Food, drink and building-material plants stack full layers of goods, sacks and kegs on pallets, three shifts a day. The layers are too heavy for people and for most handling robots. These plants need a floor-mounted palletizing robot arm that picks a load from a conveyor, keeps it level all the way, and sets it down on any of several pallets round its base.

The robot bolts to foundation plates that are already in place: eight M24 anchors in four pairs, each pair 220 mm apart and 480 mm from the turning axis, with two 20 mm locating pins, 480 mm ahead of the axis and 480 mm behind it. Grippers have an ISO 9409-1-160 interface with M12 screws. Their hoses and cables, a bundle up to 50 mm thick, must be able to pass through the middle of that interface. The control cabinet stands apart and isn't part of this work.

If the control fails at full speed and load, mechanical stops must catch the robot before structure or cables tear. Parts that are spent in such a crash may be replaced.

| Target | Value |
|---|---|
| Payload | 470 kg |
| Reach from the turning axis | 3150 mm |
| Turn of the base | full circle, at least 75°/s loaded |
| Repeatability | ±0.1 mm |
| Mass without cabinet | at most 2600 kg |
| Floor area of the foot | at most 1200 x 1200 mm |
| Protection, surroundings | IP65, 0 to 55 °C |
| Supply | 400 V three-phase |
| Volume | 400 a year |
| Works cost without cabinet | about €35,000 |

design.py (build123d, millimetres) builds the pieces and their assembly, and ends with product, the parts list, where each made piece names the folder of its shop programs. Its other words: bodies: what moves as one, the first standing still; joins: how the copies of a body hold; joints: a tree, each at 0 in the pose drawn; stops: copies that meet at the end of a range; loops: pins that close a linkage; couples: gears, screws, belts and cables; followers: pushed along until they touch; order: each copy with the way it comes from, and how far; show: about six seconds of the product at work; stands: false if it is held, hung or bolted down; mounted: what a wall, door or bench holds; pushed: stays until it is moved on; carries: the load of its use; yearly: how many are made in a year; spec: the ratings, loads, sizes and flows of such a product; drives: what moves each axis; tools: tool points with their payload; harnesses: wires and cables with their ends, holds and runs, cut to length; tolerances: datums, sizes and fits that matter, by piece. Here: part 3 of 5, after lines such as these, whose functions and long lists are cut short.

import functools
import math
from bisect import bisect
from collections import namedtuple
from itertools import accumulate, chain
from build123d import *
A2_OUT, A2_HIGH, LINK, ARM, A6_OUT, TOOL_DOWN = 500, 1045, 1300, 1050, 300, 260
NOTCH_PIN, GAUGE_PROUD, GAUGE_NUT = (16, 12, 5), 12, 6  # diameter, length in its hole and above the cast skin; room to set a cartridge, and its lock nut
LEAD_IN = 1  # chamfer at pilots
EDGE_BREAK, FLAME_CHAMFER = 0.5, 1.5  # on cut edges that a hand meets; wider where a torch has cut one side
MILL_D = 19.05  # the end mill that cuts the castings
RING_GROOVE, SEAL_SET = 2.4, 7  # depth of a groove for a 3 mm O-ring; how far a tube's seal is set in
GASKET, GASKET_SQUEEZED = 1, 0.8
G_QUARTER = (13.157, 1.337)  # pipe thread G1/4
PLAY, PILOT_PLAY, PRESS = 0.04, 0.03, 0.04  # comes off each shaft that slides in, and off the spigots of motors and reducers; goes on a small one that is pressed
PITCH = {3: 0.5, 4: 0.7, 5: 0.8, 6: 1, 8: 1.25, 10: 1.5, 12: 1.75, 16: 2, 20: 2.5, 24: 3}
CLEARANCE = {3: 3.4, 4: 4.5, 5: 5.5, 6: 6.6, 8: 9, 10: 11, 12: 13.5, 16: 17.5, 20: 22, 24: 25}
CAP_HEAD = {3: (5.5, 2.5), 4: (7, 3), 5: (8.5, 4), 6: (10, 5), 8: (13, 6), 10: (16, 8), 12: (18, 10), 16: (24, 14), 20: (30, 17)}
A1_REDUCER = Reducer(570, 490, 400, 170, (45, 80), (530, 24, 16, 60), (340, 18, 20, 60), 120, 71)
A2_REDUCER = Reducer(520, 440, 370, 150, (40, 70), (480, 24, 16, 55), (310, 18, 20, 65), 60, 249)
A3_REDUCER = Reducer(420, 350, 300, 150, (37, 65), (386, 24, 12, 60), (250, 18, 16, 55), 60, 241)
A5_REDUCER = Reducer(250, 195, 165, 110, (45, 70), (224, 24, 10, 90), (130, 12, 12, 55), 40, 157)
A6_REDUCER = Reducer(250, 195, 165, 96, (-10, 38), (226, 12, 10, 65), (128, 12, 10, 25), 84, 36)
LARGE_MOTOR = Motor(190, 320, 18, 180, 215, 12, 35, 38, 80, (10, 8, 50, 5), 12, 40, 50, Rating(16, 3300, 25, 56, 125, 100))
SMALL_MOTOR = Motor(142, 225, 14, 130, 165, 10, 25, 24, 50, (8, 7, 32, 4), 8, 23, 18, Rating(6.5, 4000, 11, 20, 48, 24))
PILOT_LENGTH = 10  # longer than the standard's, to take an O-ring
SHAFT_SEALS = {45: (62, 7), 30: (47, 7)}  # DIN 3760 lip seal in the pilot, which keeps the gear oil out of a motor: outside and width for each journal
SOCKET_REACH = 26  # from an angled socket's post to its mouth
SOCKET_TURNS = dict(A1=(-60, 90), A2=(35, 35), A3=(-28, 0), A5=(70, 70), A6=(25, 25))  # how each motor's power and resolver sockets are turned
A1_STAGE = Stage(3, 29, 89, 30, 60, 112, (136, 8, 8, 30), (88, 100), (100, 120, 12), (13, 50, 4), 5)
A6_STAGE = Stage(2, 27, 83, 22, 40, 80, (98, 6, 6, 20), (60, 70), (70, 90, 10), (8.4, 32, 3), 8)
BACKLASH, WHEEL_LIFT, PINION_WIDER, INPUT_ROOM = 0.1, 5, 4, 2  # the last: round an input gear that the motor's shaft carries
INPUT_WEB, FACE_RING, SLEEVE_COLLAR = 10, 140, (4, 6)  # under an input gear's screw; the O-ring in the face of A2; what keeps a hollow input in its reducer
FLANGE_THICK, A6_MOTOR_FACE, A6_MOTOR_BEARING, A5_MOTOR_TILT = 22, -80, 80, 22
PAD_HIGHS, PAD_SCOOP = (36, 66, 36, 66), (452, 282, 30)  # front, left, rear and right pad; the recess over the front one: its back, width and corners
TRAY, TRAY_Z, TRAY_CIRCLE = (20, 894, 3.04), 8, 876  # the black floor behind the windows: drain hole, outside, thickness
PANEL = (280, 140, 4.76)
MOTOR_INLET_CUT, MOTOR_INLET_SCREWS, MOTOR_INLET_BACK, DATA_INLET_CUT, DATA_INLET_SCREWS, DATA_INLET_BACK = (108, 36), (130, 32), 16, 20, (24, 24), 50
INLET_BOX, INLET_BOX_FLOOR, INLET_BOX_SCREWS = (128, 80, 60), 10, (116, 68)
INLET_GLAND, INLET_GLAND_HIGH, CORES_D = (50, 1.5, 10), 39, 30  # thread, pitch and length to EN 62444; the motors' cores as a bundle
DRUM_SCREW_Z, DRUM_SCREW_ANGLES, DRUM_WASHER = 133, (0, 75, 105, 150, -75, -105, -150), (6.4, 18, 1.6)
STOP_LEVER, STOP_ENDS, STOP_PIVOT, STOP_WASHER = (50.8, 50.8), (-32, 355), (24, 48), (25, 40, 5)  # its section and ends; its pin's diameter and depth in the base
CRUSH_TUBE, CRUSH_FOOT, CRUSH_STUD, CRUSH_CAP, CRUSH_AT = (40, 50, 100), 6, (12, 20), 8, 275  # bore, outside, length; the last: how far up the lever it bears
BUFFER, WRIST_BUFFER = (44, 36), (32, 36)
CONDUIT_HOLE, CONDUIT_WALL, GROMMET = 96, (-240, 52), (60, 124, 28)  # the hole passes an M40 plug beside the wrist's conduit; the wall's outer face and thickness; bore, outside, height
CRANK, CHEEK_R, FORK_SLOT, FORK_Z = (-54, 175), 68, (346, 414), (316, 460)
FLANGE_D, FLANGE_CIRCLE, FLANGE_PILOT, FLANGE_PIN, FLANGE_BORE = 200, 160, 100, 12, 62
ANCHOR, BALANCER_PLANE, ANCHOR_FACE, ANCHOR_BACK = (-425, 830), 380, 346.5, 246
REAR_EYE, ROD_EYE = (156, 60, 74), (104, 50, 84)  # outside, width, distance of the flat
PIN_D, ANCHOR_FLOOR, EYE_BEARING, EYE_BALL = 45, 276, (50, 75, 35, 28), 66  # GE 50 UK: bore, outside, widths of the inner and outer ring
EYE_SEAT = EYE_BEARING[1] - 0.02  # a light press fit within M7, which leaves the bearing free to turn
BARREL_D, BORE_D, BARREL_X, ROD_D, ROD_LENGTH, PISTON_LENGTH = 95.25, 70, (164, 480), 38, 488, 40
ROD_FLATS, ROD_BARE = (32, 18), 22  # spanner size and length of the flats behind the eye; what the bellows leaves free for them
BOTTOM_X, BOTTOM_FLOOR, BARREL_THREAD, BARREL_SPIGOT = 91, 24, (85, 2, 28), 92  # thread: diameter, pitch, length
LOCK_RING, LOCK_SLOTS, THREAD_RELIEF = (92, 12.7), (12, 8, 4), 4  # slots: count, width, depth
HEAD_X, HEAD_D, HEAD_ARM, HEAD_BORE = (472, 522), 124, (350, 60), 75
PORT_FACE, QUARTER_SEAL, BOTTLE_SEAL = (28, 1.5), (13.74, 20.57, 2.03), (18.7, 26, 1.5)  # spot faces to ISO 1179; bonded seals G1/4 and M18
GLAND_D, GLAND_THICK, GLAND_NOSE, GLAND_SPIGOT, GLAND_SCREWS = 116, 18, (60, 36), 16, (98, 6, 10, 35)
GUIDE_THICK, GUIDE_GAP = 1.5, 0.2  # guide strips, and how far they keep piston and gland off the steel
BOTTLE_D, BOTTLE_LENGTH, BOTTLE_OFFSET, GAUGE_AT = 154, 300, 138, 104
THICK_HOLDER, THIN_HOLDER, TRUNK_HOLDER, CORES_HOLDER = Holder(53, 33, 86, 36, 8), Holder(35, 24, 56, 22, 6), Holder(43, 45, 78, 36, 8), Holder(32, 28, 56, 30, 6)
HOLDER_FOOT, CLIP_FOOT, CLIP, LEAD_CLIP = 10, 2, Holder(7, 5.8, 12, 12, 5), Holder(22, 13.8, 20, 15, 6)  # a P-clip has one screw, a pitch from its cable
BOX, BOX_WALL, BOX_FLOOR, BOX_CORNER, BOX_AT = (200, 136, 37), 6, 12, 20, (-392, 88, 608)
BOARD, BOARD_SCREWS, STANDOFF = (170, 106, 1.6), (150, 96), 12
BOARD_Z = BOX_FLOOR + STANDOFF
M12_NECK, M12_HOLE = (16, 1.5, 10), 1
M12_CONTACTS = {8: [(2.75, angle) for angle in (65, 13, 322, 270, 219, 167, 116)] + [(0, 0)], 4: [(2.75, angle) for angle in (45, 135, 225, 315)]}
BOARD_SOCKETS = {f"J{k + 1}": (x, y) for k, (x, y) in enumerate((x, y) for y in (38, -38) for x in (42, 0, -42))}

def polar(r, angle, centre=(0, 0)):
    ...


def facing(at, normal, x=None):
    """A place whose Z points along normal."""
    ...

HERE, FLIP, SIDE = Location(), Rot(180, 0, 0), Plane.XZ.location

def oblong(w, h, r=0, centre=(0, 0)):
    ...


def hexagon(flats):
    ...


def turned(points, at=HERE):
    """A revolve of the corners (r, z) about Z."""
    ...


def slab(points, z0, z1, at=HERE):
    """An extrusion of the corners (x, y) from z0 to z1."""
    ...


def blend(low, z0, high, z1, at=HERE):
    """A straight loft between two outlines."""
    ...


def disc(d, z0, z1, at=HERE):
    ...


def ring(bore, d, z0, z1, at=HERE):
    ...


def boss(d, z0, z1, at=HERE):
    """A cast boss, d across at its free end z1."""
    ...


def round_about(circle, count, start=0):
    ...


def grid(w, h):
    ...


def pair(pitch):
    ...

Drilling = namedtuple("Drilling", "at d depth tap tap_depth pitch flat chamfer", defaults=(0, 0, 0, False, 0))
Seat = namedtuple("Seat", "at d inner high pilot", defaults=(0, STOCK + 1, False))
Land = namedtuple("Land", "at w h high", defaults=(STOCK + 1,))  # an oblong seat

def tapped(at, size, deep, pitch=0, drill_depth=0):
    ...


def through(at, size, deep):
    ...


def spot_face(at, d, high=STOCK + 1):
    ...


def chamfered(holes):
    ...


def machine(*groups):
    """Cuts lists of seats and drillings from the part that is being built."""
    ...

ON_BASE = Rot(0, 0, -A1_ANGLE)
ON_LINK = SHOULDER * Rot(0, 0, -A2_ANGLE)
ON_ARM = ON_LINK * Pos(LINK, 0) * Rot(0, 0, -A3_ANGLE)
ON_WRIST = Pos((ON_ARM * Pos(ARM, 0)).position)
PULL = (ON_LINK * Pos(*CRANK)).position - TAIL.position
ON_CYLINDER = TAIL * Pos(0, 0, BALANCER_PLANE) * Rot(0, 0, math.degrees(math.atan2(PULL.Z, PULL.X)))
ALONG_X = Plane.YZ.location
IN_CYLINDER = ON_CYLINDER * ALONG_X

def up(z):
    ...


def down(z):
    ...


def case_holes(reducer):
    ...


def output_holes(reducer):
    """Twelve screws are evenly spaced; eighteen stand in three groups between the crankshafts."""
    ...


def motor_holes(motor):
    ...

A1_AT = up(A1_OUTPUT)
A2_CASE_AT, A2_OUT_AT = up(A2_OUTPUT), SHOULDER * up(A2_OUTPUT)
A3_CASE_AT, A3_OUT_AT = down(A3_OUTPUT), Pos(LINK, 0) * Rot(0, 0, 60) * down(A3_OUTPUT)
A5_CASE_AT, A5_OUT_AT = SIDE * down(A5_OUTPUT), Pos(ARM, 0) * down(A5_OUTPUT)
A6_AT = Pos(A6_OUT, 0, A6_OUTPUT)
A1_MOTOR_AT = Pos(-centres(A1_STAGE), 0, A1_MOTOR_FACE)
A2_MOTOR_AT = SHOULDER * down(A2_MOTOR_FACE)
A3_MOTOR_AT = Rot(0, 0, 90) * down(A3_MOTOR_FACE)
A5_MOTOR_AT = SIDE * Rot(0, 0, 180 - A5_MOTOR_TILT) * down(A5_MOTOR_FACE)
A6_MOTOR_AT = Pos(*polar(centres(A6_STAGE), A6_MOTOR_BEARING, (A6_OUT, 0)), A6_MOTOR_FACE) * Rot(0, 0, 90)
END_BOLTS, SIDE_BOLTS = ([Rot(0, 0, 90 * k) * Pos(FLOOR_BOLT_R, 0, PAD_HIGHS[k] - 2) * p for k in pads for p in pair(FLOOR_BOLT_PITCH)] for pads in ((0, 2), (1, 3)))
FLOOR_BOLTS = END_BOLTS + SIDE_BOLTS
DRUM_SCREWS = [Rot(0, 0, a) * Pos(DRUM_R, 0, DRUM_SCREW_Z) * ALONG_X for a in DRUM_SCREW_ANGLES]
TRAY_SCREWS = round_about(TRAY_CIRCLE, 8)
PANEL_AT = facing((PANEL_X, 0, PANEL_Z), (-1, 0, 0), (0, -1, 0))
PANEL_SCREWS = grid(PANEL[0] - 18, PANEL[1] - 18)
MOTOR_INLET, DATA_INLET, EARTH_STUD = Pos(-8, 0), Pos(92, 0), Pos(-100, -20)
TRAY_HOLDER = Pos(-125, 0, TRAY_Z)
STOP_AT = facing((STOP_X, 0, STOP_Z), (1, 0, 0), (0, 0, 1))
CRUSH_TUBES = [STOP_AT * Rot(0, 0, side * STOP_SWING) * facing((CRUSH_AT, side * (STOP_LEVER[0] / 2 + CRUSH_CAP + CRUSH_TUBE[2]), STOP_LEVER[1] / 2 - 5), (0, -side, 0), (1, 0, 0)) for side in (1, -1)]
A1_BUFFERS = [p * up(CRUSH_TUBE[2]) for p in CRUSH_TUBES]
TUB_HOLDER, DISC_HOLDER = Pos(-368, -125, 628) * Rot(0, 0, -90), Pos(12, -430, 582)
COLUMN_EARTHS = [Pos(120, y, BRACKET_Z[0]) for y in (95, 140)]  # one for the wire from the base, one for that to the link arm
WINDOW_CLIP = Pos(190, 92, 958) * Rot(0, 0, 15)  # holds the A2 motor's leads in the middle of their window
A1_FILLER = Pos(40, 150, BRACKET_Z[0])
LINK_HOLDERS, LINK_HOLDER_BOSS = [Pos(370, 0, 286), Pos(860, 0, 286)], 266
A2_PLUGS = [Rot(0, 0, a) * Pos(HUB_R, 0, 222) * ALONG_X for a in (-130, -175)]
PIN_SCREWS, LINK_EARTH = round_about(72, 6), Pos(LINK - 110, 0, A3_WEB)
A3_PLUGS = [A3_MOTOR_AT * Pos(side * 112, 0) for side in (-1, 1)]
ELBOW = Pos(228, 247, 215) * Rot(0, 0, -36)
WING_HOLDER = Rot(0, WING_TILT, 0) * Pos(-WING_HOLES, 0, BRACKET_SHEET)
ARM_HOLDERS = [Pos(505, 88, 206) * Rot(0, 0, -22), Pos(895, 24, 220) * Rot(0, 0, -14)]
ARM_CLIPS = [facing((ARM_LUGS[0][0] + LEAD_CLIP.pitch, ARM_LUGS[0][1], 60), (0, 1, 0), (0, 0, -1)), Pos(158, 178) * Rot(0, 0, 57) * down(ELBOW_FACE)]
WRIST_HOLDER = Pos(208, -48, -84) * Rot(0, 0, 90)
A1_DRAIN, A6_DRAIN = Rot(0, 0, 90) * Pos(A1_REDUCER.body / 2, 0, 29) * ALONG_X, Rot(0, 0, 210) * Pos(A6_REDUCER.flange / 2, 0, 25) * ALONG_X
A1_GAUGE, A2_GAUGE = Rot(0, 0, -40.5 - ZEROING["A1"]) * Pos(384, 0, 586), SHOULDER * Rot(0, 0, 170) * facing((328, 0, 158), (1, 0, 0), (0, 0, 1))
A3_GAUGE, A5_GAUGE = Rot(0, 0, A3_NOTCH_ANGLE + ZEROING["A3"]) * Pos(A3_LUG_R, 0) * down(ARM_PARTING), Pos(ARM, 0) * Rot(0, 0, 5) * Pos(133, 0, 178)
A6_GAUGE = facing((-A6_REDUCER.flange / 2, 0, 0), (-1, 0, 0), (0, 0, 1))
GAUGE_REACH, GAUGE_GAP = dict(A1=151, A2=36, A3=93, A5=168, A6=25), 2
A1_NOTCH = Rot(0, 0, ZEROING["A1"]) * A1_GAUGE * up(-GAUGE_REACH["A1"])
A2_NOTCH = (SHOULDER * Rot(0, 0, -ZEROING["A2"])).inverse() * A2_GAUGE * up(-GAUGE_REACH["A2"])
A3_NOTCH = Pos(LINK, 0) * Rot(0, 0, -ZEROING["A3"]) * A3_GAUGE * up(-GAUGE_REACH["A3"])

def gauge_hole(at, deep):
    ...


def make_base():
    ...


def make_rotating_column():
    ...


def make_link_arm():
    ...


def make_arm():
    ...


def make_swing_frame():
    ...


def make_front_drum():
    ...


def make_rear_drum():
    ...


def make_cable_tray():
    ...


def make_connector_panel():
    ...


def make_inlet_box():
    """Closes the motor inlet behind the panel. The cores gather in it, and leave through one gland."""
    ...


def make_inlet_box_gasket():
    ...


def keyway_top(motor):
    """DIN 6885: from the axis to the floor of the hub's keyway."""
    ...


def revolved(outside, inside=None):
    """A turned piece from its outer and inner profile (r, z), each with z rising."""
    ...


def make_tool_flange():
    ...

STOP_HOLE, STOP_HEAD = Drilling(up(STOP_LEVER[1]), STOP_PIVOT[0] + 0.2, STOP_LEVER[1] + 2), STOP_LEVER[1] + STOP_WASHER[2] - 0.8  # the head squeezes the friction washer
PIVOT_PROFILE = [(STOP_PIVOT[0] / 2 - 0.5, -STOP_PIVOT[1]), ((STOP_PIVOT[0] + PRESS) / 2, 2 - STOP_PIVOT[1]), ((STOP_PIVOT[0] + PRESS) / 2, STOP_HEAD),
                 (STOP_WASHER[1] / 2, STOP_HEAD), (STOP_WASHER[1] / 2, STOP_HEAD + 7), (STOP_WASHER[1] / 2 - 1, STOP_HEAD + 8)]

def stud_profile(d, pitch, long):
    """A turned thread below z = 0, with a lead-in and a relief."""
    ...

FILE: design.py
CRUSH_PROFILE = [*stud_profile(CRUSH_STUD[0], PITCH[CRUSH_STUD[0]], CRUSH_STUD[1]), (CRUSH_TUBE[1] / 2, 0), (CRUSH_TUBE[1] / 2, CRUSH_TUBE[2])]


def make_crush_tube():
    """Folds up by 65 mm at about 183 kN, which takes the 10.6 kJ of A1 at full load and reach and all the speed that its motor allows. It is changed after a crash."""
    with BuildPart() as tube:
        add(revolved(CRUSH_PROFILE))
        add(disc(CRUSH_TUBE[0], CRUSH_FOOT, CRUSH_TUBE[2]), mode=Mode.SUBTRACT)
    return tube.part


BUFFER_PROFILE = [*CRUSH_PROFILE[:5], (BUFFER[0] / 2, 0), (BUFFER[0] / 2, BUFFER[1] - 2), (BUFFER[0] / 2 - 2, BUFFER[1])]


def make_main_buffer():
    """A block of polyamide that flows at about 70 MPa, and so takes 3.8 kJ x ln(height / height left). It is changed after a crash.

    The 4.6 kJ of A2 at full load, reach and speed leave 11 mm of it, at 350 kN. A3, with its load falling and all the speed that its motor allows, leaves 14 mm, at 275 kN."""
    with BuildPart() as buffer:
        add(revolved(BUFFER_PROFILE))
    return buffer.part


WRIST_BUFFER_PROFILE = [*CRUSH_PROFILE[:5], (WRIST_BUFFER[0] / 2, 0), (WRIST_BUFFER[0] / 2, WRIST_BUFFER[1] - 2), (WRIST_BUFFER[0] / 2 - 2, WRIST_BUFFER[1])]


def make_wrist_buffer():
    """A smaller block for A5, which takes 2 kJ x ln(height / height left). The 1.4 kJ of full load and speed leave 18 mm of it, at 110 kN."""
    with BuildPart() as buffer:
        add(revolved(WRIST_BUFFER_PROFILE))
    return buffer.part


def make_stop_pivot():
    with BuildPart() as pin:
        add(revolved(PIVOT_PROFILE))
    return pin.part


def make_trailing_stop():
    """The column's lug tips it over to one buffer or the other, which gives A1 more than a full turn."""
    with BuildPart() as lever:
        with Locations((STOP_ENDS[0], 0)):
            Box(STOP_ENDS[1] - STOP_ENDS[0], *STOP_LEVER, align=(Align.MIN, Align.CENTER, Align.MIN))
        machine([STOP_HOLE])
    return lever.part


# ================================================================ counterbalance
def eye_bore(wide):
    """The seat of a GE 50 UK bearing, with a shoulder."""
    r, half = EYE_SEAT / 2, EYE_BEARING[3] / 2
    return [(r - 3, -wide / 2), (r - 3, -half), (r, -half), (r, wide / 2 - 1), (r + 1, wide / 2)]


REAR_EYE_PROFILE = ([(REAR_EYE[0] / 2 - c, side * (REAR_EYE[1] / 2 - 3 + c)) for side, c in ((-1, 3), (-1, 0), (1, 0), (1, 3))], eye_bore(REAR_EYE[1]))
STUD, STUD_PITCH, STUD_IN, NECK_FILLET = 42, 2, 28, 4  # ISO 4395 thread on the cylinder's bottom, how far it goes into the eye, and the radius of its relief
EYE_RELIEF = (STUD + 0.5, REAR_EYE[2] - STUD_IN - 1 - THREAD_RELIEF, REAR_EYE[2] - STUD_IN - 1)
ROD_EYE_TAP = tapped(ALONG_X * down(-ROD_EYE[2]), 24, 30, drill_depth=37)


def make_rear_eye():
    with BuildPart() as eye:
        add(revolved(*REAR_EYE_PROFILE).rotate(Axis.Z, 180))
        split(bisect_by=Plane.YZ.offset(REAR_EYE[2]), keep=Keep.BOTTOM)
        add([disc(*EYE_RELIEF, ALONG_X), disc(STUD, EYE_RELIEF[2], REAR_EYE[2], ALONG_X)], mode=Mode.SUBTRACT)
    return eye.part


def rod_eye_outline():
    with BuildSketch() as outline:
        Circle(ROD_EYE[0] / 2)
        Rectangle(ROD_EYE[2], ROD_EYE[1], align=(Align.MAX, Align.CENTER))
        fillet(outline.vertices().filter_by(lambda v: -ROD_EYE[2] + 1 < v.X < 0), 15)
    return outline.sketch


def make_rod_eye():
    with BuildPart() as eye:
        extrude(rod_eye_outline(), ROD_EYE[1] / 2, both=True)
        add(revolved(eye_bore(ROD_EYE[1])), mode=Mode.SUBTRACT)
        machine([ROD_EYE_TAP])
    return eye.part


def lock_ring_outline():
    count, wide, deep = LOCK_SLOTS
    with BuildSketch() as outline:
        Circle(LOCK_RING[0] / 2)
        with PolarLocations(LOCK_RING[0] / 2, count, 180 / count):
            Rectangle(2 * deep, wide, mode=Mode.SUBTRACT)
    return outline.sketch

def make_lock_ring():
    """Locks the rear eye in line with the head."""
    with BuildPart() as nut:
        extrude(lock_ring_outline(), LOCK_RING[1])
        add(disc(STUD, 0, LOCK_RING[1]), mode=Mode.SUBTRACT)
    return nut.part


BOTTOM_LONG, STUD_LONG, NECK = BARREL_X[0] + BARREL_THREAD[2] - BOTTOM_X, BOTTOM_X - REAR_EYE[2] + STUD_IN, STUD - 1.5 * STUD_PITCH
# The neck carries 45 to 54 MPa of pull, and 29 MPa each way from the friction of the eye's bearing.
BOTTOM = [(NECK / 2, -STUD_LONG), (STUD / 2, 1 - STUD_LONG), (STUD / 2, -2 * NECK_FILLET), (NECK / 2, -NECK_FILLET - 1.4, NECK_FILLET), (NECK / 2, 0, NECK_FILLET),
          (BARREL_D / 2 - 2, 0), (BARREL_D / 2, 2), (BARREL_D / 2, BOTTOM_LONG)]
BOTTOM_RELIEF = (BARREL_THREAD[0] + 0.5, BOTTOM_LONG - BARREL_THREAD[2] - THREAD_RELIEF, BOTTOM_LONG - BARREL_THREAD[2])
BREATHER_TAP = Drilling(facing((-BARREL_D / 2, 0, BOTTOM_FLOOR + 10), (-1, 0, 0)), 11.8, 19, G_QUARTER[0], 16, G_QUARTER[1])  # the room behind the piston breathes through a filter


def make_cylinder_bottom():
    """A cup that is screwed onto the barrel, so that the bore is open at both ends for honing"""
    with BuildPart() as bottom:
        add(revolved(BOTTOM))
        add([disc(BORE_D, BOTTOM_FLOOR, BOTTOM_LONG), disc(*BOTTOM_RELIEF), disc(BARREL_THREAD[0], BOTTOM_RELIEF[2], BOTTOM_LONG)], mode=Mode.SUBTRACT)
        machine([BREATHER_TAP])
    return bottom.part


HEAD_THICK, HEAD_SOCKET, GALLERY = HEAD_X[1] - HEAD_X[0], BARREL_X[1] - HEAD_X[0], 22
BARREL_TOP = BARREL_X[1] - BARREL_X[0] - BARREL_THREAD[2]
BARREL = ([*stud_profile(*BARREL_THREAD), (BARREL_D / 2, 0), (BARREL_D / 2, BARREL_TOP - HEAD_SOCKET), ((BARREL_SPIGOT - PLAY) / 2, BARREL_TOP - HEAD_SOCKET),
           ((BARREL_SPIGOT - PLAY) / 2, BARREL_TOP - 1), (BARREL_SPIGOT / 2 - 1, BARREL_TOP)],
          [(BORE_D / 2, -BARREL_THREAD[2]), (BORE_D / 2, BARREL_TOP - 6), (BORE_D / 2 + 1.6, BARREL_TOP)])  # 15 degrees lead the piston's seal in


def make_cylinder_barrel():
    with BuildPart() as barrel:
        add(revolved(*BARREL))
    return barrel.part


# The head's bore is wider than the barrel's, so that the piston's seal passes the gallery's holes untouched.
HEAD_SEATS = [Seat(up(-0.5), HEAD_BORE, 0, HEAD_THICK + 0.5, True), Seat(down(HEAD_SOCKET), BARREL_SPIGOT, 0, HEAD_SOCKET, True)]
BOTTLE_PORTS = [Pos(side * BOTTLE_OFFSET, 0) * FLIP for side in (1, -1)]
GALLERY_ENDS = [facing((side * (HEAD_ARM[0] / 2 - PORT_FACE[1]), 0, GALLERY), (side, 0, 0)) for side in (1, -1)]
GAUGE_PORT, VALVE_PORT, BURST_PORT = QUARTER_PORTS = [facing((x, HEAD_ARM[1] / 2 - PORT_FACE[1], GALLERY), (0, 1, 0)) for x in (GAUGE_AT, -GAUGE_AT + 22, -GAUGE_AT - 12)]


def head_outline():
    with BuildSketch() as outline:
        Circle(HEAD_D / 2)
        RectangleRounded(*HEAD_ARM, 6)
        fillet(outline.vertices().filter_by(lambda v: abs(v.X) < HEAD_D / 2), 15)
    return outline.sketch


def head_holes():
    """The gallery joins the bore to both accumulators (M18 x 1.5), and to gauge, filling valve and burst disc (G1/4)."""
    return [[spot_face(p, *PORT_FACE) for p in GALLERY_ENDS + QUARTER_PORTS],
            [tapped(p, 18, 13, 1.5, GALLERY - 2) for p in BOTTLE_PORTS], [tapped(p, 16, 16, 1.5, (HEAD_ARM[0] - HEAD_BORE) / 2 + 1) for p in GALLERY_ENDS],
            [Drilling(p, 11.8, HEAD_ARM[1] / 2 - 4, G_QUARTER[0], 14, G_QUARTER[1]) for p in QUARTER_PORTS],
            [tapped(p * up(HEAD_THICK), GLAND_SCREWS[2], 20) for p in round_about(*GLAND_SCREWS[:2], 30)]]


def make_cylinder_head():
    with BuildPart() as head:
        extrude(head_outline(), HEAD_THICK)
        chamfer(head.edges().filter_by(Plane.XY), FLAME_CHAMFER)
        machine(*zip(HEAD_SEATS), *head_holes())
    return head.part


GLAND_TOP = GLAND_THICK + GLAND_NOSE[1]
GLAND = ([((HEAD_BORE - PLAY) / 2 - 1, -GLAND_SPIGOT), ((HEAD_BORE - PLAY) / 2, 2 - GLAND_SPIGOT), ((HEAD_BORE - PLAY) / 2, 0), (GLAND_D / 2, 0), (GLAND_D / 2, GLAND_THICK - 1),
          (GLAND_D / 2 - 1, GLAND_THICK), (GLAND_NOSE[0] / 2, GLAND_THICK), (GLAND_NOSE[0] / 2, GLAND_TOP - 1), (GLAND_NOSE[0] / 2 - 1, GLAND_TOP)],
         [(24, -GLAND_SPIGOT), (23, 1 - GLAND_SPIGOT), (23, -5), (ROD_D / 2 + GUIDE_GAP, -5), (ROD_D / 2 + GUIDE_GAP, GLAND_TOP)])
# Grooves: diameter of the floor, from z, to z
GLAND_RING_GROOVE, ROD_SEAL_GROOVE, ROD_GUIDE_GROOVE, WIPER_GROOVE = (HEAD_BORE - 2 * RING_GROOVE, -10, -6), (48, -13, -5), (ROD_D + 2 * GUIDE_THICK, 14, 39), (46, 46, 51)
PISTON_GROOVE, PISTON_GUIDE_GROOVE, SOCKET_GROOVE = (60, 22, 30), (BORE_D - 2 * GUIDE_THICK, 6, 16), (ROD_D + 2 * RING_GROOVE, 32, 36)


def gland_holes():
    return [through(p * up(GLAND_THICK), GLAND_SCREWS[2], GLAND_THICK + 1) for p in round_about(*GLAND_SCREWS[:2], 30)]


def make_gland():
    with BuildPart() as gland:
        add(revolved(*GLAND))
        add([ring(GLAND_RING_GROOVE[0], HEAD_BORE + 2, *GLAND_RING_GROOVE[1:]), disc(*ROD_SEAL_GROOVE), disc(*ROD_GUIDE_GROOVE), disc(*WIPER_GROOVE)], mode=Mode.SUBTRACT)
        machine(gland_holes())
    return gland.part


PISTON_WEB = PISTON_LENGTH - 12
PISTON = ([(BORE_D / 2 - GUIDE_GAP - back, z) for back, z in ((1, 0), (0, 2), (0, PISTON_LENGTH - 2), (1, PISTON_LENGTH))],
          [(11, 0), (11, PISTON_WEB), (ROD_D / 2 + 0.02, PISTON_WEB), (ROD_D / 2 + 0.02, PISTON_LENGTH - 1), (ROD_D / 2 + 1.02, PISTON_LENGTH)])


def make_piston():
    with BuildPart() as piston:
        add(revolved(*PISTON))
        add([*(ring(d, BORE_D + 2, z0, z1) for d, z0, z1 in (PISTON_GROOVE, PISTON_GUIDE_GROOVE)), disc(*SOCKET_GROOVE)], mode=Mode.SUBTRACT)
    return piston.part


ROD_LEAD = LEAD_IN / math.tan(math.radians(30))  # the piston's end is pushed through the seals; the eye's end has the same lead
ROD = [(ROD_D / 2 - LEAD_IN, 0), (ROD_D / 2, ROD_LEAD), (ROD_D / 2, ROD_LENGTH - ROD_LEAD), (ROD_D / 2 - LEAD_IN, ROD_LENGTH)]
ROD_TAPS = [tapped(FLIP, 20, 36), tapped(up(ROD_LENGTH), 24, 38)]
ROD_LANDS = [Land(facing((side * ROD_FLATS[0] / 2, 0, ROD_LENGTH - ROD_FLATS[1] + 10), (side, 0, 0), (0, 0, 1)), 20, ROD_D + 2 * MILL_D) for side in (1, -1)]


def make_piston_rod():
    """A spanner holds its flats while the eye is tightened to 600 N m. That preloads the stud with about 150 kN, so the shoulder stays shut."""
    with BuildPart() as rod:
        add(revolved(ROD))
        machine(ROD_TAPS, ROD_LANDS)
    return rod.part


def pin_profile(long, head):
    r = (PIN_D - PLAY) / 2
    return [(r - 1, -long), (r, 2 - long), (r, 0), *head]


ANCHOR_PIN_SEAT, ANCHOR_SUNK = 2 * BALANCER_PLANE - ANCHOR_FACE, 6
ANCHOR_PIN = (pin_profile(132, [(42, 0), (42, 8), (40, 10)]), [(8.75, -132), (8.75, -ANCHOR_SUNK), (13, -ANCHOR_SUNK), (13, 10)])
CRANK_PIN = pin_profile(FORK_Z[1] - FORK_Z[0] - 2, [(48, 0), (48, 13), (47, 14)])


def make_anchor_pin():
    with BuildPart() as pin:
        add(revolved(*ANCHOR_PIN))
    return pin.part


def crank_pin_holes():
    return [chamfered(spot_face(p * up(7), 14.5, 7) for p in PIN_SCREWS), [through(p * up(7), 8, 8) for p in PIN_SCREWS]]


def make_crank_pin():
    with BuildPart() as pin:
        add(revolved(CRANK_PIN))
        machine(*crank_pin_holes())
    return pin.part


SPACER_LONG = (FORK_SLOT[1] - FORK_SLOT[0] - EYE_BEARING[2]) / 2 - 0.5
SPACER_SPIGOT = EYE_BEARING[2] / 2 - 0.5
SPACER = ([(EYE_BEARING[0] / 2 - 0.4, -SPACER_SPIGOT), ((EYE_BEARING[0] + PRESS) / 2, 1.5 - SPACER_SPIGOT), ((EYE_BEARING[0] + PRESS) / 2, 0), (29, 0), (29, SPACER_LONG - 1), (27.5, SPACER_LONG)],
          [(PIN_D / 2 + 0.02, -SPACER_SPIGOT), (PIN_D / 2 + 0.02, SPACER_LONG - 1), (PIN_D / 2 + 1, SPACER_LONG)])


def make_bearing_spacer():
    """Its spigot is pressed into the bearing's inner ring, so that it stays there while the eye goes into place"""
    with BuildPart() as spacer:
        add(revolved(*SPACER))
    return spacer.part


# ================================================================ bought: servomotors
def journal(motor):
    return 5 * round((motor.shaft + 7) / 5)


def motor_rooms(motor):
    """Diameter, from z and to z of what a motor holds"""
    s, n = motor.side, motor.length
    shares = dict(front=(0.44, 0.02, 0.09), stator=(0.88, 0.13, 0.61), rear=(0.44, 0.65, 0.72), brake=(0.8, 0.74, 0.87), resolver=(0.36, 0.89, 0.97))
    rooms = {name: (round(d * s), round(a * n), round(a * n) + round((b - a) * n)) for name, (d, a, b) in shares.items()}
    bore, wide = SHAFT_SEALS[journal(motor)]
    return rooms | {"seal": (bore, -PILOT_LENGTH, wide - PILOT_LENGTH)}


def notched(side, motor):
    """A motor's section: a square whose corners are cut back for the screws."""
    a, b = side / 2, motor.circle / 2 / math.sqrt(2) - motor.screw - 13
    corner = [(a, b, 3), (a - 12, b + 4, 3), (b + 4, a - 12, 3), (b, a, 3)]
    return [(*polar(math.hypot(x, y), math.degrees(math.atan2(y, x)) + 90 * k), r) for k in range(4) for x, y, r in corner]


def make_motor_housing(motor):
    s, n, rooms = motor.side, motor.length, motor_rooms(motor)
    with BuildPart() as housing:
        with BuildSketch():
            Rectangle(s, s)
            Circle(motor.circle / 2 + 1.4 * motor.screw, mode=Mode.INTERSECT)
            with Locations(motor_holes(motor)):
                Circle(CLEARANCE[motor.screw] / 2, mode=Mode.SUBTRACT)
        extrude(amount=motor.plate)
        add(slab(notched(s - 2, motor), motor.plate, 0.18 * n))
        add(slab(notched(s - 6, motor), 0.18 * n, 0.62 * n))
        add(slab(notched(s, motor), 0.62 * n, 0.95 * n))
        add(blend([polar(0.49 * s, 22.5 + 45 * k) for k in range(8)], 0.95 * n, [polar(0.46 * s, 22.5 + 45 * k) for k in range(8)], n))
        add(boss(0.2 * s, n, n + 10))
        for p in round_about(0.72 * s, 4, 45):  # screws of the end cover
            add(disc(0.06 * s, n, n + 4, p) - slab(hexagon(0.03 * s), n + 1, n + 4, p))
        add(disc(0.12 * s, s / 2 - 1, s / 2 + 3, up(0.82 * n) * ALONG_X))  # plug in the lifting thread
        r = (motor.pilot - PILOT_PLAY) / 2
        add(revolved([(r - 1, -PILOT_LENGTH), (r, 1 - PILOT_LENGTH), (r, -7), (r - RING_GROOVE, -7), (r - RING_GROOVE, -3), (r, -3), (r, 0)]))
        for d, z0, z1 in [*rooms.values(), (rooms["stator"][0] - 8, rooms["stator"][1] - 3, rooms["stator"][2] + 3), (journal(motor) + 1, -PILOT_LENGTH, rooms["resolver"][2])]:
            add(disc(d, z0, z1), mode=Mode.SUBTRACT)
    return housing.part


def key_place(motor):
    """The floor of the keyway in a motor's shaft."""
    return facing((motor.shaft / 2 - motor.key[3], 0, 4 - motor.shaft_length + motor.key[2] / 2), (1, 0, 0), (0, 0, 1))


def make_key(motor):
    with BuildPart() as key:
        with BuildSketch():
            SlotOverall(motor.key[2], motor.key[0])
        extrude(amount=motor.key[1])
    return key.part


def make_motor_rotor(motor):
    rooms, r, end = motor_rooms(motor), (motor.shaft - 0.02) / 2, -motor.shaft_length
    with BuildPart() as rotor:
        add(revolved([(r - 1, end), (r, end + 1), (r, -PILOT_LENGTH - 2), (journal(motor) / 2, -PILOT_LENGTH - 2), (journal(motor) / 2, rooms["resolver"][2] - 1)]))
        add(disc(round(0.6 * motor.side) - 2, *rooms["stator"][1:]))
        add([make_key(motor).moved(key_place(motor)), disc(motor.end_thread, end, end + 28)], mode=Mode.SUBTRACT)
    return rotor.part


def make_ring(bore, d, high):
    """Washers, seals, and the rings inside bought units."""
    with BuildPart() as part:
        add(ring(bore, d, 0, high))
    return part.part


def make_motor_insert(motor, name):
    d, z0, z1 = motor_rooms(motor)[name]
    return make_ring({"stator": round(0.6 * motor.side), "front": journal(motor) + 0.06}.get(name, journal(motor) + 1), d, z1 - z0)


def make_shaft_seal(motor):
    """Drawn as free: a little into the journal, and into its bore."""
    bore, wide = SHAFT_SEALS[journal(motor)]
    return make_ring(journal(motor) - 1.6, bore + 0.4, wide)


def socket_mouth(size):
    return facing((SOCKET_REACH, 0, size / 2 + 4), (1, 0, 0))


def make_angled_socket(size):
    """A motor's rotatable M23 or M40 socket; its mouth looks along X."""
    with BuildPart() as socket:
        add(slab(oblong(size + 2, size + 2, 4), 0, size + 6))
        add(disc(size, -SOCKET_REACH, 0, socket_mouth(size)))
        add(ring(size - 8, size - 4, -12, 0, socket_mouth(size)), mode=Mode.SUBTRACT)
    return socket.part


def socket_places(motor, at, turns):
    """Where the power and the resolver socket stand; at turn 0 they look toward the motor's face."""
    return [at * facing((x * motor.side, motor.side / 2, z * motor.length), (0, 1, 0), (0, 0, -1)) * Rot(0, 0, turn) for (x, z), turn in zip(((0.1, 0.8), (-0.16, 0.88)), turns)]


# ================================================================ bought: cycloidal reducers, whose teeth aren't drawn
def reducer_sizes(reducer):
    """Bore of the case, circle of the crankshafts, and their diameter."""
    bore = round(reducer.carrier + 0.45 * (reducer.body - reducer.carrier))
    return bore, (bore + reducer.input_d) / 2 - 4, round(0.085 * reducer.carrier)


def level(reducer, share):
    return round(share * reducer.length)


def bearing_levels(reducer):
    return [level(reducer, 0.35) - level(reducer, 0.13), level(reducer, 0.64)]


A1_PORTS, A6_PORTS = [tapped(A1_DRAIN, 16, 16, 1.5, 27)], [tapped(A6_DRAIN, 10, 12, 1, 38), gauge_hole(A6_GAUGE, 25)]


def make_reducer_case(reducer, threaded=False, shield=False, ports=()):
    """An end shield surrounds the far end of a long input shaft. ports: where it comes tapped for a drain plug or a gauge cartridge."""
    (z0, z1), r, n, bore = reducer.ring, (reducer.body - PILOT_PLAY) / 2, reducer.length, reducer_sizes(reducer)[0] / 2
    front = [(bore, 12), (r, 12), (r, z0)] if z0 > 0 else [(bore, 7), (FLANGE_D / 2 + 1.5, 7), (FLANGE_D / 2 + 1.5, z0)]
    size = reducer.case_screws[2]
    with BuildPart() as case:
        add(turned([*front, (reducer.flange / 2, z0), (reducer.flange / 2, z1), (r, z1), (r, z1 + 6), (r - RING_GROOVE, z1 + 6), (r - RING_GROOVE, z1 + 10), (r, z1 + 10),
                    (r, n - 2), (r - 1, n), (bore, n)]))
        if shield:
            add(ring(reducer.input_d + INPUT_ROOM, 2 * bore + 2, n - 8, n) - [disc(0.6 * bore, n - 8, n, p) for p in round_about(1.24 * bore, 5)])
        add([disc(size if threaded else CLEARANCE[size], z0, z1, p) for p in case_holes(reducer)], mode=Mode.SUBTRACT)
        machine(*zip(ports))
    return case.part


def output_depth(reducer):
    return 2 * reducer.out_screws[2]


def make_reducer_output(reducer, stage=None, pierced=False):
    """With a stage it is hollow; pierced, it lets the input in through its face."""
    _, circle, crank = reducer_sizes(reducer)
    r, z = (reducer.carrier - PILOT_PLAY) / 2, functools.partial(level, reducer)
    with BuildPart() as output:
        add(revolved([(r - 1, 0), (r, 1), (r, z(0.36))]))
        add([disc(1.6 * crank, z(0.36), z(0.63), p) for p in round_about(circle, 3, 60)])
        add(disc(2 * r, z(0.63), z(0.8)))
        add([ring(reducer.carrier - crank / 2, 2 * r + 2, b, b + z(0.13)) for b in bearing_levels(reducer)], mode=Mode.SUBTRACT)
        add([disc(crank, z(0.25), z(0.8), p) for p in round_about(circle, 3)], mode=Mode.SUBTRACT)
        add([disc(reducer.out_screws[2], 0, output_depth(reducer), p) for p in output_holes(reducer)], mode=Mode.SUBTRACT)
        add(disc(reducer.input_d + (0.1 if stage else INPUT_ROOM), z(0 if pierced else 0.2 if stage else 0.5), z(0.8)), mode=Mode.SUBTRACT)
        if pierced:
            add(ring(FACE_RING - 6.4, FACE_RING + 1.6, 0, RING_GROOVE), mode=Mode.SUBTRACT)
        if stage:
            add(disc(reducer.input_d + 2 * SLEEVE_COLLAR[0] + 1, z(0.2), z(0.2) + SLEEVE_COLLAR[1] + 0.2), mode=Mode.SUBTRACT)
            add(revolved([(stage.seal[1] / 2, 0), (stage.seal[1] / 2, stage.seal[2] + SEAL_SET), (stage.tube[1] / 2 + 2, stage.seal[2] + SEAL_SET), (stage.tube[1] / 2 + 2, z(0.3))]), mode=Mode.SUBTRACT)
    return output.part


def make_main_bearing(reducer):
    bore, _, crank = reducer_sizes(reducer)
    with BuildPart() as bearing:
        add(ring(reducer.carrier - crank / 2 + 0.06, bore, 0.03, level(reducer, 0.13) - 0.03))
    return bearing.part


def make_reducer_seal(reducer):
    """Its lip is drawn as free, a little into the output."""
    return make_ring(reducer.carrier - 2.2, reducer_sizes(reducer)[0] + 0.4, 8)


def make_tube_seal(stage):
    """Drawn as free: a little into the tube, and into its bore."""
    shaft, bore, wide = stage.seal
    return make_ring(shaft - 1.6, bore + 0.4, wide)


def make_cycloid_disc(reducer):
    """Lies off centre by the cranks' throw."""
    bore, circle, crank = reducer_sizes(reducer)
    with BuildPart() as plate:
        with BuildSketch():
            with Locations((1.5, 0)):
                Circle(bore / 2 - 2)
            Circle(reducer.input_d / 2 + 3, mode=Mode.SUBTRACT)
            with PolarLocations(circle / 2, 3):
                Circle(crank / 2, mode=Mode.SUBTRACT)
            with PolarLocations(circle / 2, 3, 60):
                Circle(0.8 * crank + 3, mode=Mode.SUBTRACT)
        extrude(amount=level(reducer, 0.11))
    return plate.part


def make_crankshaft(reducer):
    _, circle, crank = reducer_sizes(reducer)
    with BuildPart() as shaft:
        add(disc(crank, level(reducer, 0.25), level(reducer, 0.82)))
        add(disc(circle - reducer.input_d - 1, level(reducer, 0.82), level(reducer, 0.92)))
    return shaft.part


def make_input_gear(reducer, motor, reach):
    """Is keyed and screwed to the motor's shaft, and reaches so far from the motor's face."""
    top, floor, r = -PILOT_LENGTH - 3, -motor.shaft_length, reducer.input_d / 2
    hole, head = CLEARANCE[motor.end_thread] / 2, CAP_HEAD[motor.end_thread][0] / 2 + 1
    with BuildPart() as gear:
        add(revolved([(r - 1, -reach), (r, 1 - reach), (r, top)],
                     [(head, -reach), (head, floor - INPUT_WEB), (hole, floor - INPUT_WEB), (hole, floor), (motor.shaft / 2, floor), (motor.shaft / 2, top - 1), (motor.shaft / 2 + 1, top)]))
        add(slab(oblong(keyway_top(motor), motor.key[0], 0, (keyway_top(motor) / 2, 0)), floor, top), mode=Mode.SUBTRACT)
    return gear.part


def make_input_sleeve(reducer, stage):
    circle, count, size, _ = stage.screws
    seat, r, spigot = reducer.length + WHEEL_LIFT, reducer.input_d / 2, (stage.spigot - PLAY) / 2
    low, under, bore = level(reducer, 0.2) + 0.1, level(reducer, 0.93), stage.tube[1] / 2 + 2
    with BuildPart() as sleeve:
        add(revolved([(r, low), (r, under), (circle / 2 + size + 1, under), (circle / 2 + size + 1, seat), (spigot, seat), (spigot, seat + 8)], [(bore, low), (bore, seat + 8)]))
        add(ring(2 * r - 2, 2 * (r + SLEEVE_COLLAR[0]), low, low + SLEEVE_COLLAR[1]))
        add([disc(size, under, seat, p) for p in round_about(circle, count)], mode=Mode.SUBTRACT)
    return sleeve.part


# ================================================================ bought: standard parts
@functools.cache
def make_cap_screw(size, long):
    head, key = CAP_HEAD[size]
    with BuildPart() as screw:
        add(revolved([(size / 2 - 0.6, -long), (size / 2, 0.6 - long), (size / 2, 0), (head / 2, 0), (head / 2, 0.9 * size), (head / 2 - 0.1 * size, size)]))
        add(slab(hexagon(key), 0.45 * size, size), mode=Mode.SUBTRACT)
    return screw.part


def make_button_screw():
    """ISO 7380 M6 x 12."""
    with BuildPart() as screw:
        add(revolved([(2.4, -12), (3, -11.4), (3, 0), (5.25, 0), (5.25, 0.5), (4.4, 2.2, 3), (2.4, 3.3)]))
        add(slab(hexagon(4), 1.3, 4), mode=Mode.SUBTRACT)
    return screw.part


def make_hex_fitting(thread, long, flats, high, nose=None):
    """A hexagon on a thread: bolts, valves and cartridges; nose: diameter and length of what stands on it."""
    with BuildPart() as fitting:
        add(revolved([(thread / 2 - 0.6, -long), (thread / 2, 0.6 - long), (thread / 2, 0)]))
        add(slab(hexagon(flats), 0, high))
        if nose:
            add(disc(nose[0], high, high + nose[1]))
    return fitting.part


def make_gauge_cartridge(axis):
    """Its sprung pin is drawn in one with it, at rest and clear of the next link"""
    long, proud = GAUGE_REACH[axis] - GAUGE_GAP, GAUGE_PROUD * (axis in MAIN_AXES)
    with BuildPart() as cartridge:
        add(make_hex_fitting(12, 12 + proud, 17, 6, (16, 10)).moved(up(proud)))
        add(revolved([(0.3, -long), (2, 1.7 - long), (2, 5 - long), (5, 5 - long), (5, -11)]))
    return cartridge.part


def make_floor_bolt(pad_high):
    """An M24 anchor, drawn only as far as the floor"""
    return make_hex_fitting(24, pad_high + 2, 36, 15)


def make_nut(thread, flats, high):
    with BuildPart() as nut:
        add(slab(hexagon(flats), 0, high))
        add(disc(thread, 0, high), mode=Mode.SUBTRACT)
    return nut.part


def make_standoff():
    with BuildPart() as standoff:
        add(make_hex_fitting(3, 6, 5.5, STANDOFF))
        add(disc(3, STANDOFF - 8, STANDOFF), mode=Mode.SUBTRACT)
    return standoff.part


def make_stud(thread, long):
    with BuildPart() as stud:
        add(disc(thread, -long, 0))
    return stud.part


def make_screw_plug(thread, long, collar, key):
    """DIN 908, with a captive seal."""
    with BuildPart() as plug:
        add(revolved([(thread / 2, -long), (thread / 2, 0), (collar / 2, 0), (collar / 2, 3)]))
        add(slab(hexagon(key), -3, 3), mode=Mode.SUBTRACT)
    return plug.part


def make_oil_plug(thread, long):
    """DIN 906: it seals in its thread."""
    with BuildPart() as plug:
        add(disc(thread, -long, 0))
        add(slab(hexagon(thread / 2), -long / 2, 0), mode=Mode.SUBTRACT)
    return plug.part


def make_o_ring(seat):
    """A 3 mm ring as it sits in its groove, in a bore of that diameter."""
    with BuildPart() as seal:
        Torus((seat - RING_GROOVE) / 2, 1.5)
    return seal.part


def make_buffer_cap():
    """Its shank is drawn as free, a little into the crush tube."""
    shank, r = CRUSH_TUBE[0] / 2 + 0.3, CRUSH_TUBE[1] / 2
    with BuildPart() as cap:
        add(revolved([(shank - 1, -8), (shank, -6), (shank, 0), (r, 0), (r, CRUSH_CAP, 3)]))
    return cap.part


def make_tail_plug():
    with BuildPart() as plug:
        add(revolved([(28, -42), (32.5, -35), (32.5, -33), (31, -33), (31, 0), (41, 0), (41, 6, 2), (10, 6), (8, 12)]))  # its bead catches behind the wall
        add(disc(46, -42, 1), mode=Mode.SUBTRACT)
    return plug.part


def make_grommet():
    """It is slit, and goes round the conduit once the plugs are through. Its shank is drawn as free, a little into the wall."""
    (bore, d, high), r, wall = GROMMET, CONDUIT_HOLE / 2, CONDUIT_WALL[1]
    with BuildPart() as grommet:
        add(revolved([(r - 2, -wall - 8), (r + 2, -wall - 2), (r + 2, -wall), (r + 0.5, -wall), (r + 0.5, 0), (d / 2, 0), (d / 2, high, 14)],
                     [(r - 6, -wall - 8), (r - 6, -10), (bore / 2, 0), (bore / 2, 8), (bore / 2 + 10, high)]))
    return grommet.part


def make_eye_bearing(inner):
    bore, d, inner_wide, outer_wide = EYE_BEARING
    with BuildPart() as race:
        if inner:
            Sphere(EYE_BALL / 2)
            add(ring(bore, d, -inner_wide / 2, inner_wide / 2), mode=Mode.INTERSECT)
        else:
            Cylinder(d / 2, outer_wide)
            Sphere(EYE_BALL / 2 + 0.05, mode=Mode.SUBTRACT)
    return race.part


def make_accumulator():
    r, end = BOTTLE_D / 2, BOTTLE_LENGTH - 14
    with BuildPart() as bottle:
        add(revolved([(9, -13), (9, 0), (18, 0), (18, 24), (r, 24, 58), (r, end, 58), (15, end), (15, BOTTLE_LENGTH + 6, 4)]))
        add(slab(hexagon(41), 2, 20))
        add(revolved([(4, -13), (4, 34), (r - 9, 34, 50), (r - 9, end - 10, 50)]), mode=Mode.SUBTRACT)
    return bottle.part


def make_pressure_gauge():
    with BuildPart() as gauge:
        add(revolved([(G_QUARTER[0] / 2, -12), (G_QUARTER[0] / 2, 14), (34, 14, 4), (34, 44), (30, 44), (30, 41)]))
        add(slab(hexagon(22), 0, 14))
    return gauge.part


BELLOWS_SEAT, BELLOWS_CUFF, BELLOWS_VENT = 20, 12, (8, 12)  # its length on the gland and on the rod; bore and outside of a vent
BELLOWS_LONG = PULL.length - ROD_EYE[2] - ROD_BARE - HEAD_X[1] - GLAND_TOP + BELLOWS_SEAT
BELLOWS_NECKS = [d / 2 + 1.2 for d in (GLAND_NOSE[0], ROD_D)]  # outside radii, as drawn a little into gland and rod


def make_bellows():
    """Clamped to gland and rod, it covers the rod over its whole stroke. It breathes through two vents in front of the gland, whose gauze isn't drawn"""
    (rear, front), (bore, vent), folds = BELLOWS_NECKS, BELLOWS_VENT, 14
    start, end = BELLOWS_SEAT + vent + 2, BELLOWS_LONG - BELLOWS_CUFF
    zigzag = [(24 if k % 2 else 40, start + (end - start) * (k + 1) / (2 * folds)) for k in range(2 * folds - 1)]
    outside = [(rear, 0), (rear, start), *zigzag, (front, end), (front, BELLOWS_LONG)]
    vents = [Rot(0, 0, angle) * up(BELLOWS_SEAT + vent / 2 + 1) * ALONG_X for angle in (160, 200)]
    with BuildPart() as bellows:
        add(revolved(outside, [(r - 1.5, z) for r, z in outside]))
        add([disc(vent, rear - 1.2, rear + 3, p) for p in vents])
        add([disc(bore, rear - 4, rear + 3, p) for p in vents], mode=Mode.SUBTRACT)
    return bellows.part


def make_ear_clamp(r):
    with BuildPart() as clamp:
        add(ring(2 * r - 0.2, 2 * r + 1.4, 0, 7))
        add(slab(oblong(3.5, 8, 1, (r + 1.8, 0)), 0, 7))
    return clamp.part


def make_cable_clip(clip):
    """A P-clip, shut; the cable runs along X."""
    with BuildPart() as part:
        add(disc(2 * clip.high, -clip.long / 2, clip.long / 2, up(clip.high) * ALONG_X))
        add(slab(oblong(clip.long, clip.pitch + 8, 0, (0, clip.pitch / 2 + 3)), 0, CLIP_FOOT))
        add([disc(clip.bore, -clip.long, clip.long, up(clip.high) * ALONG_X), disc(CLEARANCE[clip.screw], 0, CLIP_FOOT, Pos(0, clip.pitch))], mode=Mode.SUBTRACT)
    return part.part


def make_m12_socket(pins):
    """Stands on the board. Its nut draws the flange, with its captive seal, against the lid's underside at z = 0, which also earths the cable's screen."""
    (thread, _, long), tail = M12_NECK, BOARD_Z + BOARD[2] - BOX[2]
    with BuildPart() as socket:
        add(revolved([(7, tail), (7, -3), (10, -3), (10, 0), (thread / 2, 0), (thread / 2, long - 0.5), (thread / 2 - 0.5, long)]))
        add(ring(8.4, 12, 1, long), mode=Mode.SUBTRACT)
        add([disc(0.8, tail - 3.5, tail, Pos(*polar(*contact))) for contact in M12_CONTACTS[pins]])
    return socket.part


def make_holder(holder, inserts=False):
    """A conduit holder with a hinged lid, shut; the conduit runs along X. Its foot has plain holes, or threaded inserts for screws from behind."""
    r = holder.bore / 2 + 5
    with BuildPart() as part:
        add(slab(oblong(holder.long, holder.pitch + 2.5 * holder.screw, 5), 0, HOLDER_FOOT))
        add(slab([(r, 1), (r, holder.high + r, r - 4), (-r, holder.high + r, r - 4), (-r, 1)], -holder.long / 2, holder.long / 2, ALONG_X))
        add(disc(holder.bore, -holder.long, holder.long, up(holder.high) * ALONG_X), mode=Mode.SUBTRACT)
        add([disc(holder.screw if inserts else CLEARANCE[holder.screw], 0, HOLDER_FOOT, p) for p in pair(holder.pitch)], mode=Mode.SUBTRACT)
    return part.part


def make_motor_inlet():
    """Size 24B heavy-duty bulkhead housing with its insert"""
    w, h = MOTOR_INLET_CUT
    with BuildPart() as inlet:
        add(slab(oblong(140, 44, 4), 0, 4))
        add(slab(oblong(w + 10, h + 7, 5), 4, 28))
        add(slab(oblong(w - 2, h - 2, 2), -MOTOR_INLET_BACK, 0))
        add([slab(oblong(w - 2, h - 2, 2), 14, 28), *[disc(CLEARANCE[4], 0, 4, p) for p in grid(*MOTOR_INLET_SCREWS)]], mode=Mode.SUBTRACT)
    return inlet.part


def make_inlet_gland():
    """A barrier gland: resin seals between the cores, and a cone takes their common screen"""
    d, _, long = INLET_GLAND
    with BuildPart() as gland:
        add(make_hex_fitting(d, long, 55, 9))
        add(revolved([(26, 9), (26, INLET_GLAND_HIGH, 8)]))
        add(slab(hexagon(55), 11, 25))
        add(disc(CORES_D, -long, INLET_GLAND_HIGH), mode=Mode.SUBTRACT)
    return gland.part


def make_data_inlet():
    with BuildPart() as inlet:
        add(slab(oblong(32, 32, 3), 0, 3))
        add(ring(19, 23, 3, 24))
        add(disc(DATA_INLET_CUT - 0.5, 12 - DATA_INLET_BACK, 0))
        add(slab(hexagon(16), -DATA_INLET_BACK, 12 - DATA_INLET_BACK))  # the gland that closes its back
        add([disc(CLEARANCE[3], 0, 3, p) for p in grid(*DATA_INLET_SCREWS)], mode=Mode.SUBTRACT)
    return inlet.part


# ================================================================ assembly
MAIN_AXES, WRIST_AXES = ("A1", "A2", "A3"), ("A5", "A6")
REDUCERS = dict(A1=A1_REDUCER, A2=A2_REDUCER, A3=A3_REDUCER, A5=A5_REDUCER, A6=A6_REDUCER)
STAGES = dict(A1=A1_STAGE, A6=A6_STAGE)
CASES = dict(A1=A1_AT, A2=ON_LINK * A2_CASE_AT, A3=ON_ARM * A3_CASE_AT, A5=ON_WRIST * A5_CASE_AT, A6=ON_WRIST * A6_AT)
OUTPUTS = dict(A1=ON_BASE * A1_AT, A2=A2_OUT_AT, A3=ON_LINK * A3_OUT_AT, A5=ON_ARM * A5_OUT_AT, A6=ON_WRIST * A6_AT)
MOTORS = dict(A1=A1_MOTOR_AT, A2=A2_MOTOR_AT, A3=ON_ARM * A3_MOTOR_AT, A5=ON_WRIST * A5_MOTOR_AT, A6=ON_WRIST * A6_MOTOR_AT)
# A tooth of each centre gear points at its motor, and a gap of the pinion points back.
SLEEVES = dict(A1=CASES["A1"] * Rot(0, 0, 180), A6=CASES["A6"] * Rot(0, 0, A6_MOTOR_BEARING))
ROTORS = MOTORS | dict(A1=MOTORS["A1"] * Rot(0, 0, 180), A6=MOTORS["A6"] * Rot(0, 0, A6_MOTOR_BEARING - 90))
WHEELS = {a: SLEEVES[a] * up(REDUCERS[a].length + WHEEL_LIFT) for a in STAGES}
MOTOR_OF = {a: LARGE_MOTOR if a in MAIN_AXES else SMALL_MOTOR for a in MOTORS}
END_WASHERS = {a: ROTORS[a] * down(-MOTOR_OF[a].shaft_length - 1) for a in STAGES}
PINIONS = {a: END_WASHERS[a] * down(stage.sunk) for a, stage in STAGES.items()}
SOCKETS = {a: socket_places(MOTOR_OF[a], MOTORS[a], turns) for a, turns in SOCKET_TURNS.items()}
ON_PANEL, ON_FLANGE = ON_BASE * PANEL_AT * up(PANEL[2]), ON_WRIST * Pos(A6_OUT, 0, -TOOL_DOWN)
ON_HEAD, ON_GLAND = IN_CYLINDER * up(HEAD_X[0]), IN_CYLINDER * up(HEAD_X[1])
ON_ROD, ON_ROD_EYE = IN_CYLINDER * up(PULL.length - ROD_EYE[2] - ROD_LENGTH), ON_CYLINDER * Pos(PULL.length, 0)
ON_BOTTOM, ON_BELLOWS = IN_CYLINDER * up(BOTTOM_X), ON_GLAND * up(GLAND_TOP - BELLOWS_SEAT)

ON_SOCKETS = [Pos(BOX_AT) * Pos(*at, BOX[2]) for at in BOARD_SOCKETS.values()]
NOTCH_PINS = [ON_BASE * A1_NOTCH, ON_LINK * A2_NOTCH, ON_LINK * A3_NOTCH]
# A nut on each side locks the earth stud in the panel, and a second one holds a ring terminal: the cabinet's outside, the robot's inside.
EARTH_NUT, RING_TERMINAL, SPRING_WASHER = 6.8, 1.2, (8.1, 14.8, 2)
EARTH_NUTS = [ON_PANEL * EARTH_STUD * side * up(z) for z in (0, EARTH_NUT + RING_TERMINAL) for side in (HERE, down(-PANEL[2]))]
EARTH_POINTS = [ON_LINK * LINK_EARTH, *COLUMN_EARTHS]  # each has one ring terminal on a bare spot face, under a spring washer, and holds nothing else
ON_INLET_BOX = ON_BASE * PANEL_AT * MOTOR_INLET * up(-GASKET_SQUEEZED - INLET_BOX[2])
LEAD_CLIPS = [WINDOW_CLIP, *(ON_ARM * p for p in ARM_CLIPS)]
GAUGES = dict(A1=A1_GAUGE, A2=A2_GAUGE, A3=ON_ARM * A3_GAUGE, A5=ON_ARM * A5_GAUGE, A6=CASES["A6"] * A6_GAUGE)
OIL_PLUGS = [A1_FILLER, CASES["A1"] * A1_DRAIN, *(ON_LINK * p for p in A2_PLUGS), *(ON_ARM * p for p in A3_PLUGS)]
THICK_HOLDERS = [TUB_HOLDER, DISC_HOLDER]
TAPPED_HOLDERS = [*(ON_LINK * p for p in LINK_HOLDERS), ON_ARM * ELBOW * WING_HOLDER]
THIN_HOLDERS = [*(ON_ARM * p for p in ARM_HOLDERS), ON_WRIST * WRIST_HOLDER]

# ISO 4762 cap screws: thread and length
SCREWS = {
    "Panel screw": (6, 16), "Motor inlet screw": (4, 8), "Data inlet screw": (3, 8), "Inlet box screw": (4, 16), "Earth screw": (8, 16),
    "Large motor shaft screw": (12, 30), "Small motor shaft screw": (8, 25), "Piston screw": (20, 55), "Anchor screw": (16, 160), "Crank pin screw": (8, 20),
    "Wrist cover screw": (5, 12), "Gear cover screw": (5, 12), "Box screw": (6, 20), "Board screw": (3, 8), "Lid screw": (4, 10), "Clip screw": (5, 10), "Lead clip screw": (6, 16),
    "Bracket screw": (8, 16), "Elbow screw": (8, 20), "Bracket foot screw": (8, 20), "Conduit holder screw": (8, 25), "Inner holder screw": (8, 30), "Wrist holder screw": (6, 20), "Gland screw": GLAND_SCREWS[2:],
    "Large motor screw": (LARGE_MOTOR.screw, LARGE_MOTOR.screw_length), "Small motor screw": (SMALL_MOTOR.screw, SMALL_MOTOR.screw_length),
    **{f"{a} case screw": r.case_screws[2:] for a, r in REDUCERS.items()}, **{f"{a} output screw": r.out_screws[2:] for a, r in REDUCERS.items()},
    **{f"{a} gear screw": stage.screws[2:] for a, stage in STAGES.items()}}


def copies(piece, places, on=HERE):
    return [on * place * piece for place in places]


def screws(name, places, on=HERE):
    return copies(make_cap_screw(*SCREWS[name]), places, on)


def disc_places(reducer):
    return [Rot(0, 0, turn) * up(level(reducer, share)) for turn, share in ((0, 0.38), (120, 0.5))]


def crank_places(reducer):
    return round_about(reducer_sizes(reducer)[1], 3)


def inside(motor, axes, *rooms):
    return [MOTORS[a] * up(motor_rooms(motor)[room][1]) for a in axes for room in rooms]


def on_web(a):
    return ROTORS[a] * down(-MOTOR_OF[a].shaft_length - INPUT_WEB)


def on_washer(a):
    return END_WASHERS[a] * up(STAGES[a].washer[2])


def on_foot(holder, places):
    return [at * p * up(HOLDER_FOOT) for at in places for p in pair(holder.pitch)]


def behind(holder, places, wall):
    return [at * p * down(-wall) for at in places for p in pair(holder.pitch)]


if __name__ == "__main__":
    assembly = Compound(children=[
        ON_BASE * make_base(),  # Base-1
        *copies(make_ring(25, 44, 4), FLOOR_BOLTS, ON_BASE),  # Floor washer
        *copies(make_floor_bolt(PAD_HIGHS[0]), [p * up(4) for p in END_BOLTS], ON_BASE),  # Floor bolt
        *copies(make_floor_bolt(PAD_HIGHS[1]), [p * up(4) for p in SIDE_BOLTS], ON_BASE),  # Long floor bolt
        ON_BASE * make_front_drum(),  # Front drum-1
        ON_BASE * make_rear_drum(),  # Rear drum-1
        *copies(make_ring(*DRUM_WASHER), DRUM_SCREWS, ON_BASE),  # Drum washer
        *copies(make_button_screw(), [p * up(DRUM_WASHER[2]) for p in DRUM_SCREWS], ON_BASE),  # Drum screw
        ON_BASE * down(TRAY_Z) * make_cable_tray(),  # Cable tray-1
        *copies(make_button_screw(), TRAY_SCREWS, ON_BASE * down(TRAY_Z - TRAY[2])),  # Tray screw
        ON_BASE * TRAY_HOLDER * make_holder(CORES_HOLDER, inserts=True),  # Tray clamp-1
        *copies(make_button_screw(), behind(CORES_HOLDER, [TRAY_HOLDER], TRAY[2]), ON_BASE),  # Tray clamp screw
        ON_BASE * PANEL_AT * make_connector_panel(),  # Connector panel-1
        *screws("Panel screw", PANEL_SCREWS, ON_PANEL),  # Panel screw
        ON_PANEL * MOTOR_INLET * make_motor_inlet(),  # Motor inlet-1
        *screws("Motor inlet screw", grid(*MOTOR_INLET_SCREWS), ON_PANEL * MOTOR_INLET * up(4)),  # Motor inlet screw
        ON_INLET_BOX * make_inlet_box(),  # Inlet box-1
        ON_INLET_BOX * up(INLET_BOX[2]) * make_inlet_box_gasket(),  # Inlet box gasket-1
        *screws("Inlet box screw", grid(*INLET_BOX_SCREWS), ON_PANEL * MOTOR_INLET),  # Inlet box screw
        ON_INLET_BOX * FLIP * make_inlet_gland(),  # Inlet gland-1
        ON_PANEL * DATA_INLET * make_data_inlet(),  # Data inlet-1
        *screws("Data inlet screw", grid(*DATA_INLET_SCREWS), ON_PANEL * DATA_INLET * up(3)),  # Data inlet screw
        ON_PANEL * EARTH_STUD * up(20 - PANEL[2] / 2) * make_stud(8, 40),  # Earth stud-1
        *copies(make_nut(8, 13, EARTH_NUT), EARTH_NUTS),  # Earth nut
        ON_BASE * STOP_AT * make_trailing_stop(),  # Trailing stop-1
        ON_BASE * STOP_AT * up(STOP_LEVER[1] - 0.4) * make_ring(*STOP_WASHER),  # Friction washer-1
        ON_BASE * STOP_AT * make_stop_pivot(),  # Stop pivot-1
        *copies(make_crush_tube(), CRUSH_TUBES, ON_BASE),  # Crush tube
        *copies(make_buffer_cap(), A1_BUFFERS, ON_BASE),  # A1 buffer
        HERE * make_rotating_column(),  # Rotating column-1
        ON_LINK * make_link_arm(),  # Link arm-1
        *copies(make_ring(*SPRING_WASHER), [p * up(RING_TERMINAL) for p in EARTH_POINTS]),  # Earth washer
        *screws("Earth screw", [p * up(RING_TERMINAL + SPRING_WASHER[2]) for p in EARTH_POINTS]),  # Earth screw
        ON_ARM * make_arm(),  # Arm-1
        ON_WRIST * make_swing_frame(),  # Swing frame-1
        ON_FLANGE * make_tool_flange(),  # Tool flange-1

        CASES["A1"] * make_reducer_case(A1_REDUCER, ports=A1_PORTS),  # A1 reducer case-1
